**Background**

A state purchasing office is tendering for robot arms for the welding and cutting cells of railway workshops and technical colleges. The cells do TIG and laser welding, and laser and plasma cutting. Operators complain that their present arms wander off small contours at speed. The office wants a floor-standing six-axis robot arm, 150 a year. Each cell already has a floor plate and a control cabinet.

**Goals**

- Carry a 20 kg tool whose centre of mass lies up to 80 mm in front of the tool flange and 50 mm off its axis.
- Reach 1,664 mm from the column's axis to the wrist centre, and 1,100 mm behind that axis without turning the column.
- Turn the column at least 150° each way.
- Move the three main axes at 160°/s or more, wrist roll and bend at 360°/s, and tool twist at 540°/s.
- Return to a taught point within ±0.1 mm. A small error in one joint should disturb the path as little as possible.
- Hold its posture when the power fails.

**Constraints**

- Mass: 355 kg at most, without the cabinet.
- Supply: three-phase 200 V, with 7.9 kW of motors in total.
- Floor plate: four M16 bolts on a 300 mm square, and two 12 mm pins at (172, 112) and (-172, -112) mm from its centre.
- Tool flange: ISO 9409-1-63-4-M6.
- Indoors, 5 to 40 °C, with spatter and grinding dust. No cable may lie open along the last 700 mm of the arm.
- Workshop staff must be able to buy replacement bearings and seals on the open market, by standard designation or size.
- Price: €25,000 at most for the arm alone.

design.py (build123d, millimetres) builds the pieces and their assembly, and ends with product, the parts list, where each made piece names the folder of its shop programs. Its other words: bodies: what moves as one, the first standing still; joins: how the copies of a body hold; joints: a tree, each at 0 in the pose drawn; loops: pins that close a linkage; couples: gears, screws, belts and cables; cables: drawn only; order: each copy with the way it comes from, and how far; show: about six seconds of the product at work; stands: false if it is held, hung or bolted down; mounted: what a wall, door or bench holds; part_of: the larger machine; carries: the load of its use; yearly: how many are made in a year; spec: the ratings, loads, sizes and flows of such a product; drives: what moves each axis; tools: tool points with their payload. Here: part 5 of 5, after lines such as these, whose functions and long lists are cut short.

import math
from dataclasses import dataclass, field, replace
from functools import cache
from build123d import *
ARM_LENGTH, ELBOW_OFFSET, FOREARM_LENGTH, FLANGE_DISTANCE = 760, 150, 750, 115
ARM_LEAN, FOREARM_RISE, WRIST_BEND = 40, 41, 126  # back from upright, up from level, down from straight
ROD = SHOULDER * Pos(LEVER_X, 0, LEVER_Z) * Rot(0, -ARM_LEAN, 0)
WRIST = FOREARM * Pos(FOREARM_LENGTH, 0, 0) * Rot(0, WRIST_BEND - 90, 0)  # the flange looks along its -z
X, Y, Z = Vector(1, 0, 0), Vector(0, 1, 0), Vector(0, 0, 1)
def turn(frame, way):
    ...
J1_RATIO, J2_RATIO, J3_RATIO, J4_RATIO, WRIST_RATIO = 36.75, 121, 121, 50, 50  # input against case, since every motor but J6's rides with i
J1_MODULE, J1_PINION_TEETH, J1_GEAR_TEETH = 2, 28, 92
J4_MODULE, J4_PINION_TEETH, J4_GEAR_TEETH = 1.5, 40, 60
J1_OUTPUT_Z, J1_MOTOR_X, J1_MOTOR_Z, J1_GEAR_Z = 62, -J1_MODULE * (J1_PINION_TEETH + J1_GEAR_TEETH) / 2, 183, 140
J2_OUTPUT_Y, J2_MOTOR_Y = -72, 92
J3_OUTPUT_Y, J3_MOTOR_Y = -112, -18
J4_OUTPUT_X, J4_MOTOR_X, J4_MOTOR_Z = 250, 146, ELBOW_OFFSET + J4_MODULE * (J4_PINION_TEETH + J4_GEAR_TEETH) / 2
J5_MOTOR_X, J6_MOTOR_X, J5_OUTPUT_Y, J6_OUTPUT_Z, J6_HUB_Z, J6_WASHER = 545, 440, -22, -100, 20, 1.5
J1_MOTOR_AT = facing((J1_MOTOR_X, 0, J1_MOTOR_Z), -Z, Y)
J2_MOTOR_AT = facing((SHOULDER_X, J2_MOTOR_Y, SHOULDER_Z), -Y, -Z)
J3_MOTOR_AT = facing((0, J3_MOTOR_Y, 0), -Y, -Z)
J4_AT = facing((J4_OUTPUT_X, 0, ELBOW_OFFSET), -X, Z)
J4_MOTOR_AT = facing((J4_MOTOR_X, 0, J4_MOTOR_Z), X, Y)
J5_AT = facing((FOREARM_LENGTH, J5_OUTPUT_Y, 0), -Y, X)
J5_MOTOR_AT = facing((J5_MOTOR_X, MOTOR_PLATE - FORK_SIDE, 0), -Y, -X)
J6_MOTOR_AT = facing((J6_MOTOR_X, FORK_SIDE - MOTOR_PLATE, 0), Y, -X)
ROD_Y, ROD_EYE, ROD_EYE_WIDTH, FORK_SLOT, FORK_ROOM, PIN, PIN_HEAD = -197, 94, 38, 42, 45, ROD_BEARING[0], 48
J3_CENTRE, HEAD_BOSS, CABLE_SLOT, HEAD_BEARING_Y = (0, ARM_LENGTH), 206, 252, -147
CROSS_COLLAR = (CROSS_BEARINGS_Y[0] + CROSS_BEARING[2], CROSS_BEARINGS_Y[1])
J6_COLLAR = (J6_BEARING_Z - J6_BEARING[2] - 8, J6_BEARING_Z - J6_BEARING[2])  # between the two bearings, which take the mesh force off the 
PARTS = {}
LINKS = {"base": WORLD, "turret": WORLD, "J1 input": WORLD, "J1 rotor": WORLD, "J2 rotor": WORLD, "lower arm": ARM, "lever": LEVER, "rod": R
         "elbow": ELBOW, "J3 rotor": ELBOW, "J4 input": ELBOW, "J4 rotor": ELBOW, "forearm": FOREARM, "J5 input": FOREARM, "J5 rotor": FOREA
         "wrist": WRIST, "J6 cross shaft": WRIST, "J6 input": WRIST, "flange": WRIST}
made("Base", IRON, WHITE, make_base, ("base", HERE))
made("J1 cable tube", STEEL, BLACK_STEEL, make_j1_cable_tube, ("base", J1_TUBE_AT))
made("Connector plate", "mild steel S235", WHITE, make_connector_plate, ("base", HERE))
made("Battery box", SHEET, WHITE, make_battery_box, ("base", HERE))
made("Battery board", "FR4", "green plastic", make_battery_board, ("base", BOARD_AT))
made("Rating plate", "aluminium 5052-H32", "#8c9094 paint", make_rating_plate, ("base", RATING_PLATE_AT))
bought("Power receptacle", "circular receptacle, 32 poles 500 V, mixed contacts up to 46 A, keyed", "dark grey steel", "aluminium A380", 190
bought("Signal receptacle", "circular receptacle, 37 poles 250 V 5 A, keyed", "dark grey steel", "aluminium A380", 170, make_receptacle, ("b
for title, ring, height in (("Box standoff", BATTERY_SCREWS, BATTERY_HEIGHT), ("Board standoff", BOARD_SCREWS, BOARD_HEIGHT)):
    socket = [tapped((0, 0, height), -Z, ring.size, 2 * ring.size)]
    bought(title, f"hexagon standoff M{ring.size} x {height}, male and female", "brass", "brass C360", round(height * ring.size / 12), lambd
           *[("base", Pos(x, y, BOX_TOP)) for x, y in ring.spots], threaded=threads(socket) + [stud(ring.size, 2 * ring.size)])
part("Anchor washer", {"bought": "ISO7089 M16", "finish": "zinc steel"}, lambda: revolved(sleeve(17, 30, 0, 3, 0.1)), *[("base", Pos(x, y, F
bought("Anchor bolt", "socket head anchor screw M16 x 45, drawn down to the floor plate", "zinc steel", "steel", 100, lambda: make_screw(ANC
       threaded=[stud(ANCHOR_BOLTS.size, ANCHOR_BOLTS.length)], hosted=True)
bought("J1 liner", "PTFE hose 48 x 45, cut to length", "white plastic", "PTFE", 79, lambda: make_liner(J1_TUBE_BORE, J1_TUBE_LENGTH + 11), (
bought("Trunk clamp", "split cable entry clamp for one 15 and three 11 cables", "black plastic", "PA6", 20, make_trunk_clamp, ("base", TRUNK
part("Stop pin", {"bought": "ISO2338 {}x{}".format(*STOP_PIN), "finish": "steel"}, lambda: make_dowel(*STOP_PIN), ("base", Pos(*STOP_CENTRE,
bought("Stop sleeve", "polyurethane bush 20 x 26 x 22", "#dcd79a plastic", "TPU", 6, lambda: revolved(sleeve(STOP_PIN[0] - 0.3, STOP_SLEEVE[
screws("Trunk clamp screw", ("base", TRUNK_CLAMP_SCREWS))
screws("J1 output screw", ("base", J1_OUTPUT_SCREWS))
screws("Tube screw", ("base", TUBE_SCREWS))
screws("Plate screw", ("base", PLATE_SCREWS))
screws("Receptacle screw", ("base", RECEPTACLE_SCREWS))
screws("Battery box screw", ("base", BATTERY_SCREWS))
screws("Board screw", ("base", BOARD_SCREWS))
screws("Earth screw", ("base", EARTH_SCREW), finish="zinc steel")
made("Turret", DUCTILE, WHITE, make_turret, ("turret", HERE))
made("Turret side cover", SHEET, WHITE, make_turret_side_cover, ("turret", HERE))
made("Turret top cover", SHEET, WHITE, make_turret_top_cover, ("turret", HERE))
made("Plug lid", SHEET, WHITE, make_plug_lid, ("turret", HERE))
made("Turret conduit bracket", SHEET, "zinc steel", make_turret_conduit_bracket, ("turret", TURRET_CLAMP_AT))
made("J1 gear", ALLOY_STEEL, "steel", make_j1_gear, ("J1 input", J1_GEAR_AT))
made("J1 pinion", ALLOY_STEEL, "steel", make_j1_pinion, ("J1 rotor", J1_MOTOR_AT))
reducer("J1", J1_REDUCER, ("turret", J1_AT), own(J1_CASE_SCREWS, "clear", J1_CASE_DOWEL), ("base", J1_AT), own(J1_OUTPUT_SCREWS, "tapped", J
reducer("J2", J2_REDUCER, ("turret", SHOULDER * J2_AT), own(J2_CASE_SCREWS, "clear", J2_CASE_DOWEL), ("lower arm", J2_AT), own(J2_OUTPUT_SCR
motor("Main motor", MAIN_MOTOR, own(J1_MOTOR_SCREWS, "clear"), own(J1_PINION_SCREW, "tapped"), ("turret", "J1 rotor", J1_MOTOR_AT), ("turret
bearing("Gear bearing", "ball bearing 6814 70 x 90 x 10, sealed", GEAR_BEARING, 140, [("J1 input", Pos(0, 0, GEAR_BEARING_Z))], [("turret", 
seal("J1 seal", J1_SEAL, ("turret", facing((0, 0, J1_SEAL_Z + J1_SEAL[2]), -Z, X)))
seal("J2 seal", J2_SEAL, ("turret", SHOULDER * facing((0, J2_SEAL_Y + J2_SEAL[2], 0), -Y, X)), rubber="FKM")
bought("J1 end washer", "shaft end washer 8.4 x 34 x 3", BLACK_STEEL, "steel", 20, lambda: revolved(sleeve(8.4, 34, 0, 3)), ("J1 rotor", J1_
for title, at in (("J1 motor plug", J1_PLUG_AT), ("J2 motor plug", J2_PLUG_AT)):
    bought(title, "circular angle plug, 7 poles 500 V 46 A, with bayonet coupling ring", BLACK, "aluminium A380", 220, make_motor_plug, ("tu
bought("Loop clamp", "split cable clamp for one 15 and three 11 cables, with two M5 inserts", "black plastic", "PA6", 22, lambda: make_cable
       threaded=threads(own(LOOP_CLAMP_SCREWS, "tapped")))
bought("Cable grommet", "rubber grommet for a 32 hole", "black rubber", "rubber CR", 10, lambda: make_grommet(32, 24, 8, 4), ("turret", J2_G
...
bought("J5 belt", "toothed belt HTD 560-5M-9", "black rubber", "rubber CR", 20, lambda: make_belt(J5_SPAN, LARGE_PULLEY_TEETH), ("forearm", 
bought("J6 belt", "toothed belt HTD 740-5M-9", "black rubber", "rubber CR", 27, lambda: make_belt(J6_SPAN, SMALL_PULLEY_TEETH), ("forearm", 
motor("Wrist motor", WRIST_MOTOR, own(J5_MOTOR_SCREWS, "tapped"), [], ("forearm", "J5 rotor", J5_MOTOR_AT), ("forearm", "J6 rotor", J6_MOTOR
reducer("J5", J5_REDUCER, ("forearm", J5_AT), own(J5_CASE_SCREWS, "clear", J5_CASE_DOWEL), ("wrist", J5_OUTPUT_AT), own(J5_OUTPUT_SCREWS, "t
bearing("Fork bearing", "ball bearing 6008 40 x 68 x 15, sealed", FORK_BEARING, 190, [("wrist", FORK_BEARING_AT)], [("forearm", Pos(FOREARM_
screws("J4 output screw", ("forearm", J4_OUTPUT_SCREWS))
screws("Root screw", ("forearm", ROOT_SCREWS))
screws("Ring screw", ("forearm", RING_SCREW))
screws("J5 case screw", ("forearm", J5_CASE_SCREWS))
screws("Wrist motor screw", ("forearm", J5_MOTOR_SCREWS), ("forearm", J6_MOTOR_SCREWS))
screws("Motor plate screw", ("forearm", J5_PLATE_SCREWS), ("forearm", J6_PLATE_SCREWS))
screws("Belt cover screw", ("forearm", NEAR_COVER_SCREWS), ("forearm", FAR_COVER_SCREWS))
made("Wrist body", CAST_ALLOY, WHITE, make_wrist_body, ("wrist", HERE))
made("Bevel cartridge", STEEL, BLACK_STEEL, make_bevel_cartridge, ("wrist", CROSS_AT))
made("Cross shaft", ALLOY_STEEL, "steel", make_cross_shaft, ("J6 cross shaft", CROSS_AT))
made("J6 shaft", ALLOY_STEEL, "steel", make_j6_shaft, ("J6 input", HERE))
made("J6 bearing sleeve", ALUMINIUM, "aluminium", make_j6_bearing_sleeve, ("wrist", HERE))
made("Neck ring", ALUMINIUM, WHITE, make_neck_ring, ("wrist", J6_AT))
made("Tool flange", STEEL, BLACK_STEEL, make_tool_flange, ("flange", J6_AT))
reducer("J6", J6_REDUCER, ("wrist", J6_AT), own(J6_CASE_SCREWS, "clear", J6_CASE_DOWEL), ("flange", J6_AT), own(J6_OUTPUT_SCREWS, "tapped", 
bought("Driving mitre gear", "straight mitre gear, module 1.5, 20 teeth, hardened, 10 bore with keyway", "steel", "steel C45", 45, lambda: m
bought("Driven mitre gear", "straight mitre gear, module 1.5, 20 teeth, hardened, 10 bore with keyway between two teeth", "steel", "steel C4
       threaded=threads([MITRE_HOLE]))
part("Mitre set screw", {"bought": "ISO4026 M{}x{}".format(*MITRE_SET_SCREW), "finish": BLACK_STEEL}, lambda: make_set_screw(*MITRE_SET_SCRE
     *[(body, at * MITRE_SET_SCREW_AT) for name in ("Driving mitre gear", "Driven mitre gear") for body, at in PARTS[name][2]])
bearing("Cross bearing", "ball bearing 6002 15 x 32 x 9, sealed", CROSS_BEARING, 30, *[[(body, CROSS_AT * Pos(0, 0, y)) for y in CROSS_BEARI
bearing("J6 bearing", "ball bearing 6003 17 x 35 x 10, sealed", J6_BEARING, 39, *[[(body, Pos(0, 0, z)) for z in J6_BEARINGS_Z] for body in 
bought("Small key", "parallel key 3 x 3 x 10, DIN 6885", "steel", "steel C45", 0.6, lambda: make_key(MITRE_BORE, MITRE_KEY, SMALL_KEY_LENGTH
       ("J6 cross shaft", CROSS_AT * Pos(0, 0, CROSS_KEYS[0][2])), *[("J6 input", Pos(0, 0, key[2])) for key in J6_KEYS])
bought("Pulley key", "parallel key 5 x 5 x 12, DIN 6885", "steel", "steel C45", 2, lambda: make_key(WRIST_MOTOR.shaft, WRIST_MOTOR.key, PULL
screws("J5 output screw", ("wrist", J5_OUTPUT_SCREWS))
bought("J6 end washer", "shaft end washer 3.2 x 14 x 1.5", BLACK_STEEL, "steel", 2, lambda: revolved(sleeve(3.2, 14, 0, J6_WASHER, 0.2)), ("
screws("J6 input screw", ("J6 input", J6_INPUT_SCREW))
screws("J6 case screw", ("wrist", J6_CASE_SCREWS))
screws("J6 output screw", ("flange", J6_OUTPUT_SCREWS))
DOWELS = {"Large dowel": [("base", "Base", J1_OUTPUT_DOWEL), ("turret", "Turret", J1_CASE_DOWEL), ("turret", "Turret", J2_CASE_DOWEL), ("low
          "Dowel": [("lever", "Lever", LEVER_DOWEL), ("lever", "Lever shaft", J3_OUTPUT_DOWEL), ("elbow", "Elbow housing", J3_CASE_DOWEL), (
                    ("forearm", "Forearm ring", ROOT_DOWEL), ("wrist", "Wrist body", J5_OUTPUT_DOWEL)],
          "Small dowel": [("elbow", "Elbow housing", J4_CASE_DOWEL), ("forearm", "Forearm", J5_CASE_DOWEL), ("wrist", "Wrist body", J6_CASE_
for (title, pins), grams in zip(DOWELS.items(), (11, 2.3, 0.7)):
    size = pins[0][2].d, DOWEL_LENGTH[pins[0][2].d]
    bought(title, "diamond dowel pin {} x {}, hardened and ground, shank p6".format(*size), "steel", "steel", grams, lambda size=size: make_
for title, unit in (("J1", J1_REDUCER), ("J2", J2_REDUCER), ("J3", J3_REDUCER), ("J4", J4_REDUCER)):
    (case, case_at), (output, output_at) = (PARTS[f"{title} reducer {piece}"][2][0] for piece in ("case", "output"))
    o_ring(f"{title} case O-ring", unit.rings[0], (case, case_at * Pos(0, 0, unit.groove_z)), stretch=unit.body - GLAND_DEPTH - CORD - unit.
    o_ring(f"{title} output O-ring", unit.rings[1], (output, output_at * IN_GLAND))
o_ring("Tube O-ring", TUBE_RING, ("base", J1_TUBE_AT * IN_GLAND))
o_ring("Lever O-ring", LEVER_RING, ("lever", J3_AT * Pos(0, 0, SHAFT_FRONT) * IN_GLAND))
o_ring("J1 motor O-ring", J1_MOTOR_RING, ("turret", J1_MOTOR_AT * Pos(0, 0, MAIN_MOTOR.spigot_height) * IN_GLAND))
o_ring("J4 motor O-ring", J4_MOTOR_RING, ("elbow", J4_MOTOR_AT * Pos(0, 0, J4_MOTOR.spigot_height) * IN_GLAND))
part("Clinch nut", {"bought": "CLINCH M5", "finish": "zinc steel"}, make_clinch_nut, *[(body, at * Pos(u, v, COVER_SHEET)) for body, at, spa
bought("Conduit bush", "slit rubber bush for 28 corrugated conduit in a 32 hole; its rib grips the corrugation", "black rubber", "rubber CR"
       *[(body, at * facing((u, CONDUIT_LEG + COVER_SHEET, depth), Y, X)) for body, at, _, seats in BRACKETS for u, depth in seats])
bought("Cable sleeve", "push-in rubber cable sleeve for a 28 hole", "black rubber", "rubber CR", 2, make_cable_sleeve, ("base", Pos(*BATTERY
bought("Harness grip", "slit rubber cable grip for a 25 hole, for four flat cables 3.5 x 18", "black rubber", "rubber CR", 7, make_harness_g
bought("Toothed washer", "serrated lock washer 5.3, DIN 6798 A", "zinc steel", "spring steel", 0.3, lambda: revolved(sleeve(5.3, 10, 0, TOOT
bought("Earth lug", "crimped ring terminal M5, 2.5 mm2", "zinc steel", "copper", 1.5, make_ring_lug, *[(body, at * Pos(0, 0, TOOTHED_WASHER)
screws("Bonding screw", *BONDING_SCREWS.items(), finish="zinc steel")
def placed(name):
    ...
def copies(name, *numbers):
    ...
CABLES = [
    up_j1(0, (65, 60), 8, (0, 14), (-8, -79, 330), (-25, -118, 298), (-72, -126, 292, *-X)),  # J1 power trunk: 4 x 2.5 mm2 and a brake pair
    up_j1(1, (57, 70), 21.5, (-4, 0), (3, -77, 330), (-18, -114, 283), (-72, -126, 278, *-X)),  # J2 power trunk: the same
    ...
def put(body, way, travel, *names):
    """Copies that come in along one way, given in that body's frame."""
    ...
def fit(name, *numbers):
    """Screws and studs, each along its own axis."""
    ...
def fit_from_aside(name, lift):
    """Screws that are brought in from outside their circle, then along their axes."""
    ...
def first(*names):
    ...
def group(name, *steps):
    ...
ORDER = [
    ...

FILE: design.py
    group("top cover", first("Turret top cover-1"), put("turret", -Z, 20, "Loop clamp-1"), fit("Loop clamp screw")), put("turret", Z, 40, "@top cover"), fit("Top cover screw"),
    group("connector plate", first("Connector plate-1"), put("base", -X, 30, "Power receptacle-1", "Signal receptacle-1"), fit("Receptacle screw")),
    put("base", -X, 40, "@connector plate"), fit("Plate screw"), fit("Earth screw"), put("base", -Y, 10, "Rating plate-1"),
    fit("Board standoff"), put("base", Z, 20, "Battery board-1"), fit("Board screw"), fit("Box standoff"), put("base", Z, 60, "Battery box-1"), fit("Battery box screw"),
    *fit_from_aside("Anchor washer", 5), *fit_from_aside("Anchor bolt", 36),
]

PRESSED = [
    ("Gear bearing inner ring-1", "J1 gear-1"), ("J1 seal-1", "Turret-1"), ("J2 seal-1", "Turret-1"), ("J3 seal-1", "Elbow housing-1"),
    *[(ring, "Link rod-1") for ring in copies("Rod bearing outer ring")], ("Pin bush-1", "Turret-1"), ("Pin bush-2", "Lever-1"), ("J4 cable tube-1", "Forearm ring-1"),
    ("Fork bearing outer ring-1", "Forearm-1"), *[(ring, "J6 shaft-1") for ring in copies("J6 bearing inner ring")], *[(ring, "Cross shaft-1") for ring in copies("Cross bearing inner ring")],
    *[(f"{name}-{k}", f"{link}-1") for name, pins in DOWELS.items() for k, (_, link, _) in enumerate(pins, 1)],
    ("Stop pin-1", "Base-1"), ("Stop sleeve-1", "Stop pin-1"), ("J1 liner-1", "J1 cable tube-1"), ("J4 liner-1", "J4 cable tube-1"),
    ("J4 seal-1", "Elbow housing-1"), ("Cable sleeve-1", "Base-1"), ("Cable sleeve-2", "Elbow housing-1"), ("Harness grip-1", "Elbow housing-1"),
    *[(f"Clinch nut-{2 * k + n}", plate) for k, plate in enumerate(copies("Turret conduit bracket") + copies("Arm conduit bracket")) for n in (1, 2)],
    ("J1 motor plug-1", "Main motor stator-1"), ("J2 motor plug-1", "Main motor stator-2"),  # each is pushed on, then locked by its bayonet ring
]


def hinge(name, on, moves, at, axis, limits=None):
    """At and axis are in the moving body's frame; a range counts from the pose as drawn."""
    frame = LINKS[moves]
    return {"name": name, "type": "hinge", "on": on, "moves": moves, "at": (frame * Pos(Vector(at))).position, "axis": turn(frame, axis), **({"range": list(limits)} if limits else {})}


def drive(joint, name, k, rated, peak, speed, **more):
    return {"joint": joint, "by": [f"{name} stator-{k}", f"{name} rotor-{k}"], "rated": rated, "peak": peak, "speed": speed, "brake": True, **more}


def geared(follows, source, ratio, name, driver="output"):
    return {"follows": follows, "drive": source, "ratio": ratio, "between": [f"{name} reducer input-1", f"{name} reducer {driver}-1"], "unit": True}


if __name__ == "__main__":
    assembly = Compound(children=[
        *placed("Base"),  # Base
        *placed("J1 cable tube"),  # J1 cable tube
        *placed("Connector plate"),  # Connector plate
        *placed("Battery box"),  # Battery box
        *placed("Battery board"),  # Battery board
        *placed("Rating plate"),  # Rating plate
        *placed("Power receptacle"),  # Power receptacle
        *placed("Signal receptacle"),  # Signal receptacle
        *placed("Box standoff"),  # Box standoff
        *placed("Board standoff"),  # Board standoff
        *placed("Anchor washer"),  # Anchor washer
        *placed("Anchor bolt"),  # Anchor bolt
        *placed("J1 liner"),  # J1 liner
        *placed("Trunk clamp"),  # Trunk clamp
        *placed("Stop pin"),  # Stop pin
        *placed("Stop sleeve"),  # Stop sleeve
        *placed("Trunk clamp screw"),  # Trunk clamp screw
        *placed("J1 output screw"),  # J1 output screw
        *placed("Tube screw"),  # Tube screw
        *placed("Plate screw"),  # Plate screw
        *placed("Receptacle screw"),  # Receptacle screw
        *placed("Battery box screw"),  # Battery box screw
        *placed("Board screw"),  # Board screw
        *placed("Earth screw"),  # Earth screw
        *placed("Turret"),  # Turret
        *placed("Turret side cover"),  # Turret side cover
        *placed("Turret top cover"),  # Turret top cover
        *placed("Plug lid"),  # Plug lid
        *placed("Turret conduit bracket"),  # Turret conduit bracket
        *placed("J1 gear"),  # J1 gear
        *placed("J1 pinion"),  # J1 pinion
        *placed("J1 reducer case"),  # J1 reducer case
        *placed("J1 reducer output"),  # J1 reducer output
        *placed("J1 reducer input"),  # J1 reducer input
        *placed("J2 reducer case"),  # J2 reducer case
        *placed("J2 reducer output"),  # J2 reducer output
        *placed("J2 reducer input"),  # J2 reducer input
        *placed("Main motor stator"),  # Main motor stator
        *placed("Main motor rotor"),  # Main motor rotor
        *placed("Main motor brake"),  # Main motor brake
        *placed("Main motor encoder"),  # Main motor encoder
        *placed("Gear bearing inner ring"),  # Gear bearing inner ring
        *placed("Gear bearing outer ring"),  # Gear bearing outer ring
        *placed("J1 seal"),  # J1 seal
        *placed("J2 seal"),  # J2 seal
        *placed("J1 end washer"),  # J1 end washer
        *placed("J1 motor plug"),  # J1 motor plug
        *placed("J2 motor plug"),  # J2 motor plug
        *placed("Loop clamp"),  # Loop clamp
        *placed("Cable grommet"),  # Cable grommet
        *placed("Connector block"),  # Connector block
        *placed("Post buffer"),  # Post buffer
        *placed("Grease nipple"),  # Grease nipple
        *placed("Hose fitting"),  # Hose fitting
        *placed("Outlet plug"),  # Outlet plug
        *placed("J1 case screw"),  # J1 case screw
        *placed("J1 gear screw"),  # J1 gear screw
        *placed("Motor shaft screw"),  # Motor shaft screw
        *placed("J1 motor screw"),  # J1 motor screw
        *placed("J2 case screw"),  # J2 case screw
        *placed("J2 motor screw"),  # J2 motor screw
        *placed("Side cover screw"),  # Side cover screw
        *placed("Top cover screw"),  # Top cover screw
        *placed("Bracket screw"),  # Bracket screw
        *placed("Block screw"),  # Block screw
        *placed("Plug lid screw"),  # Plug lid screw
        *placed("Loop clamp screw"),  # Loop clamp screw
        *placed("Lower arm"),  # Lower arm
        *placed("Arm cover"),  # Arm cover
        *placed("Head cover"),  # Head cover
        *placed("Arm conduit bracket"),  # Arm conduit bracket
        *placed("Bearing retainer"),  # Bearing retainer
        *placed("Head bearing inner ring"),  # Head bearing inner ring
        *placed("Head bearing outer ring"),  # Head bearing outer ring
        *placed("Arm buffer"),  # Arm buffer
        *placed("Chain anchor"),  # Chain anchor
        *placed("Chain anchor screw"),  # Chain anchor screw
        *placed("J2 output screw"),  # J2 output screw
        *placed("J2 grease plug"),  # J2 grease plug
        *placed("Retainer screw"),  # Retainer screw
        *placed("Arm cover screw"),  # Arm cover screw
        *placed("Head cover screw"),  # Head cover screw
        *placed("Lever"),  # Lever
        *placed("Lever shaft"),  # Lever shaft
        *placed("Shaft spacer"),  # Shaft spacer
        *placed("Link rod"),  # Link rod
        *placed("Lower pin"),  # Lower pin
        *placed("Upper pin"),  # Upper pin
        *placed("Pin cap"),  # Pin cap
        *placed("Pin spacer"),  # Pin spacer
        *placed("Pin bush"),  # Pin bush
        *placed("Rod bearing inner ring"),  # Rod bearing inner ring
        *placed("Rod bearing outer ring"),  # Rod bearing outer ring
        *placed("Pin screw"),  # Pin screw
        *placed("Lever screw"),  # Lever screw
        *placed("J3 output screw"),  # J3 output screw
        *placed("J3 grease plug"),  # J3 grease plug
        *placed("Elbow housing"),  # Elbow housing
        *placed("Elbow hood"),  # Elbow hood
        *placed("Elbow lid"),  # Elbow lid
        *placed("J4 gear"),  # J4 gear
        *placed("J4 pinion"),  # J4 pinion
        *placed("J3 reducer case"),  # J3 reducer case
        *placed("J3 reducer output"),  # J3 reducer output
        *placed("J3 reducer input"),  # J3 reducer input
        *placed("J4 reducer case"),  # J4 reducer case
        *placed("J4 reducer output"),  # J4 reducer output
        *placed("J4 reducer input"),  # J4 reducer input
        *placed("J3 motor stator"),  # J3 motor stator
        *placed("J3 motor rotor"),  # J3 motor rotor
        *placed("J3 motor brake"),  # J3 motor brake
        *placed("J3 motor encoder"),  # J3 motor encoder
        *placed("J4 motor stator"),  # J4 motor stator
        *placed("J4 motor rotor"),  # J4 motor rotor
        *placed("J4 motor brake"),  # J4 motor brake
        *placed("J4 motor encoder"),  # J4 motor encoder
        *placed("J3 seal"),  # J3 seal
        *placed("J4 seal"),  # J4 seal
        *placed("J4 end washer"),  # J4 end washer
        *placed("Stop button"),  # Stop button
        *placed("Tool socket"),  # Tool socket
        *placed("Lock ring"),  # Lock ring
        *placed("J4 circlip"),  # J4 circlip
        *placed("Chain end"),  # Chain end
        *placed("Lead clamp"),  # Lead clamp
        *placed("Chain end screw"),  # Chain end screw
        *placed("Lead clamp screw"),  # Lead clamp screw
        *placed("J3 case screw"),  # J3 case screw
        *placed("J3 input screw"),  # J3 input screw
        *placed("J3 motor screw"),  # J3 motor screw
        *placed("J4 case screw"),  # J4 case screw
        *placed("J4 motor screw"),  # J4 motor screw
        *placed("J4 pinion screw"),  # J4 pinion screw
        *placed("Hood screw"),  # Hood screw
        *placed("Lid screw"),  # Lid screw
        *placed("Forearm ring"),  # Forearm ring
        *placed("J4 cable tube"),  # J4 cable tube
        *placed("Forearm"),  # Forearm
        *placed("J5 belt cover"),  # J5 belt cover
        *placed("J6 belt cover"),  # J6 belt cover
        *placed("Motor plate"),  # Motor plate
        *placed("Small pulley"),  # Small pulley
        *placed("Large pulley"),  # Large pulley
        *placed("Pulley set screw"),  # Pulley set screw
        *placed("J4 liner"),  # J4 liner
        *placed("Wrist connector block"),  # Wrist connector block
        *placed("J5 belt"),  # J5 belt
        *placed("J6 belt"),  # J6 belt
        *placed("Wrist motor stator"),  # Wrist motor stator
        *placed("Wrist motor rotor"),  # Wrist motor rotor
        *placed("Wrist motor brake"),  # Wrist motor brake
        *placed("Wrist motor encoder"),  # Wrist motor encoder
        *placed("J5 reducer case"),  # J5 reducer case
        *placed("J5 reducer output"),  # J5 reducer output
        *placed("J5 reducer input"),  # J5 reducer input
        *placed("Fork bearing inner ring"),  # Fork bearing inner ring
        *placed("Fork bearing outer ring"),  # Fork bearing outer ring
        *placed("J4 output screw"),  # J4 output screw
        *placed("Root screw"),  # Root screw
        *placed("Ring screw"),  # Ring screw
        *placed("J5 case screw"),  # J5 case screw
        *placed("Wrist motor screw"),  # Wrist motor screw
        *placed("Motor plate screw"),  # Motor plate screw
        *placed("Belt cover screw"),  # Belt cover screw
        *placed("Wrist body"),  # Wrist body
        *placed("Bevel cartridge"),  # Bevel cartridge
        *placed("Cross shaft"),  # Cross shaft
        *placed("J6 shaft"),  # J6 shaft
        *placed("J6 bearing sleeve"),  # J6 bearing sleeve
        *placed("Neck ring"),  # Neck ring
        *placed("Tool flange"),  # Tool flange
        *placed("J6 reducer case"),  # J6 reducer case
        *placed("J6 reducer output"),  # J6 reducer output
        *placed("J6 reducer input"),  # J6 reducer input
        *placed("Driving mitre gear"),  # Driving mitre gear
        *placed("Driven mitre gear"),  # Driven mitre gear
        *placed("Mitre set screw"),  # Mitre set screw
        *placed("Cross bearing inner ring"),  # Cross bearing inner ring
        *placed("Cross bearing outer ring"),  # Cross bearing outer ring
        *placed("J6 bearing inner ring"),  # J6 bearing inner ring
        *placed("J6 bearing outer ring"),  # J6 bearing outer ring
        *placed("Small key"),  # Small key
        *placed("Pulley key"),  # Pulley key
        *placed("J5 output screw"),  # J5 output screw
        *placed("J6 end washer"),  # J6 end washer
        *placed("J6 input screw"),  # J6 input screw
        *placed("J6 case screw"),  # J6 case screw
        *placed("J6 output screw"),  # J6 output screw
        *placed("Large dowel"),  # Large dowel
        *placed("Dowel"),  # Dowel
        *placed("Small dowel"),  # Small dowel
        *placed("J1 case O-ring"),  # J1 case O-ring
        *placed("J1 output O-ring"),  # J1 output O-ring
        *placed("J2 case O-ring"),  # J2 case O-ring
        *placed("J2 output O-ring"),  # J2 output O-ring
        *placed("J3 case O-ring"),  # J3 case O-ring
        *placed("J3 output O-ring"),  # J3 output O-ring
        *placed("J4 case O-ring"),  # J4 case O-ring
        *placed("J4 output O-ring"),  # J4 output O-ring
        *placed("Tube O-ring"),  # Tube O-ring
        *placed("Lever O-ring"),  # Lever O-ring
        *placed("J1 motor O-ring"),  # J1 motor O-ring
        *placed("J4 motor O-ring"),  # J4 motor O-ring
        *placed("Clinch nut"),  # Clinch nut
        *placed("Conduit bush"),  # Conduit bush
        *placed("Cable sleeve"),  # Cable sleeve
        *placed("Harness grip"),  # Harness grip
        *placed("Toothed washer"),  # Toothed washer
        *placed("Earth lug"),  # Earth lug
        *placed("Bonding screw"),  # Bonding screw
    ])

product = {
    "name": "Six-axis welding and cutting robot with parallel link, 20 kg",
    "yearly": 150,
    "pieces": {name: listing for name, (listing, _, _) in PARTS.items()},
    "bodies": {body: [f"{name}-{k}" for name, (_, _, places) in PARTS.items() for k, (on, _) in enumerate(places, 1) if on == body] for body in LINKS},
    "joins": [[a, b, "press"] for a, b in PRESSED] + [["Rating plate-1", "Base-1", "glue"]],
    "joints": [
        hinge("J1", "base", "turret", (0, 0, J1_OUTPUT_Z + 30), Z, (-170, 170)),
        hinge("J2", "turret", "lower arm", (0, J2_OUTPUT_Y + 40, 0), Y, (ARM_LEAN - 60, ARM_LEAN + 70)),
        hinge("lever", "lower arm", "lever", (0, HEAD_BEARING_Y + 12, 0), Y),
        hinge("rod", "turret", "rod", (0, ROD_Y, 0), Y),
        hinge("J3", "lever", "elbow", (0, J3_OUTPUT_Y + 35, 0), -Y, (-140 - FOREARM_RISE, 240 - FOREARM_RISE)),  # the ends need J2 leaning the same way; the controller keeps the forearm within -170 to 90 of the lower arm's line, and clear of the turret
        hinge("J4", "elbow", "forearm", (J4_OUTPUT_X - 25, 0, 0), X, (-180, 180)),
        hinge("J5", "forearm", "wrist", (0, 0, 0), Y, (-140 - WRIST_BEND, 140 - WRIST_BEND)),
        hinge("J6", "wrist", "flange", (0, 0, J6_OUTPUT_Z + 20), -Z, (-360, 360)),
        hinge("J1 input", "turret", "J1 input", (0, 0, J1_GEAR_Z), Z),
        hinge("J1 rotor", "turret", "J1 rotor", J1_MOTOR_AT.position, Z),
        hinge("J2 rotor", "turret", "J2 rotor", J2_MOTOR_AT.position, Y),
        hinge("J3 rotor", "elbow", "J3 rotor", J3_MOTOR_AT.position, -Y),
        hinge("J4 input", "elbow", "J4 input", J4_AT.position, X),
        hinge("J4 rotor", "elbow", "J4 rotor", J4_MOTOR_AT.position, X),
        hinge("J5 input", "forearm", "J5 input", J5_AT.position, Y),
        hinge("J5 rotor", "forearm", "J5 rotor", J5_MOTOR_AT.position, Y),
        hinge("J6 input", "wrist", "J6 input", (0, 0, J6_COLLAR[1]), -Z),
        hinge("J6 cross shaft", "wrist", "J6 cross shaft", (0, CROSS_COLLAR[0], 0), Y),
        hinge("J6 rotor", "forearm", "J6 rotor", J6_MOTOR_AT.position, Y),
    ],
    "loops": [{"between": ["rod", "lever"], "at": (ROD * Pos(0, ROD_Y, ARM_LENGTH)).position, "axis": Y}],

    "couples": [
        geared("J1 input", "J1", -J1_RATIO, "J1"),
        {"follows": "J1 rotor", "drive": "J1 input", "ratio": -J1_GEAR_TEETH / J1_PINION_TEETH, "between": ["J1 pinion-1", "J1 gear-1"]},
        geared("J2 rotor", "J2", J2_RATIO, "J2"),
        geared("J3 rotor", "J3", -J3_RATIO, "J3"),
        geared("J4 input", "J4", -J4_RATIO, "J4"),
        {"follows": "J4 rotor", "drive": "J4 input", "ratio": -J4_GEAR_TEETH / J4_PINION_TEETH, "between": ["J4 pinion-1", "J4 gear-1"]},
        geared("J5 input", "J5", -WRIST_RATIO, "J5"),
        {"follows": "J5 rotor", "drive": "J5 input", "between": ["Small pulley-1", "Large pulley-1"], "belt": "J5 belt-1"},
        geared("J6 input", "J6", -WRIST_RATIO, "J6"),
        {"follows": "J6 cross shaft", "drive": "J6 input", "ratio": -1, "between": ["Driving mitre gear-1", "Driven mitre gear-1"]},  # bending J5 also turns this pair, and the controller makes up for it
        {"follows": "J6 rotor", "drive": "J6 cross shaft", "between": ["Small pulley-2", "Small pulley-3"], "belt": "J6 belt-1"},
    ],
    "drives": [
        drive("J1", "Main motor", 1, 1100, 2900, 195), drive("J2", "Main motor", 2, 1150, 3000, 190), drive("J3", "J3 motor", 1, 600, 1500, 180),
        drive("J4", "J4 motor", 1, 54, 200, 400), drive("J5", "Wrist motor", 1, 51, 127, 400), drive("J6", "Wrist motor", 2, 33, 73, 600, **{"with": "J5"}),
    ],
    "tools": [{"on": "Tool flange-1", "at": (WRIST * Pos(0, 0, -FLANGE_DISTANCE)).position, "payload_kg": 20}],
    # Rails, all from the cabinet: six three-phase 200 V motor lines (J1 and J2 14 A, 40 A peak; J3 9 A, 26 A; J4 4 A, 12 A; J5 and J6 3 A, 9 A) with earth,
    # and six switched 24 V brake lines (4 A in all), in the three power trunks; 5 V 1 A and a data pair for each encoder, and both channels of the stop circuit, in the signal trunk.
    # The battery board adds 3.6 V for the encoders' turn counters. Each motor and its brake have one power cable, each encoder one signal cable, from the nearest connector block.
    # Each amplifier limits its line's current and trips on overload or earth fault; the cabinet has the mains breaker and the 24 V fuses.
    # The stop button opens both channels; the cabinet's contactors then cut the six amplifiers and the brake lines.
    "cables": CABLES,
    "order": ORDER,
    "show": [
        {"move": {"J1": -35, "J2": 50, "J3": -46, "J5": -41}, "seconds": 1.3},
        {"move": {"J1": -25, "J2": 75, "J3": -62, "J4": 25, "J5": -62, "J6": -90}, "seconds": 0.9},
        {"move": {"J1": 25, "J2": 75, "J3": -62, "J4": -25, "J5": -62, "J6": 270}, "seconds": 2, "steady": True},
        {"move": {"J1": 40, "J2": 40, "J3": -25, "J4": -90, "J5": -170, "J6": 90}, "seconds": 1.1},
        {"move": {"J1": 0, "J2": 0, "J3": 0, "J4": 0, "J5": 0, "J6": 0}, "seconds": 1.2},
    ],
    "carries": [{"on": ["Tool flange-1"], "newtons": 200}],
    "stands": False,
    "mounted": ["Base-1"],
    "part_of": "welding cell",
    "spec": {"grams": 355000, "volts": 200, "watts": 7900, "mates": [["Base-1", "holes 300"], ["Tool flange-1", "PCD 63"]]},
}
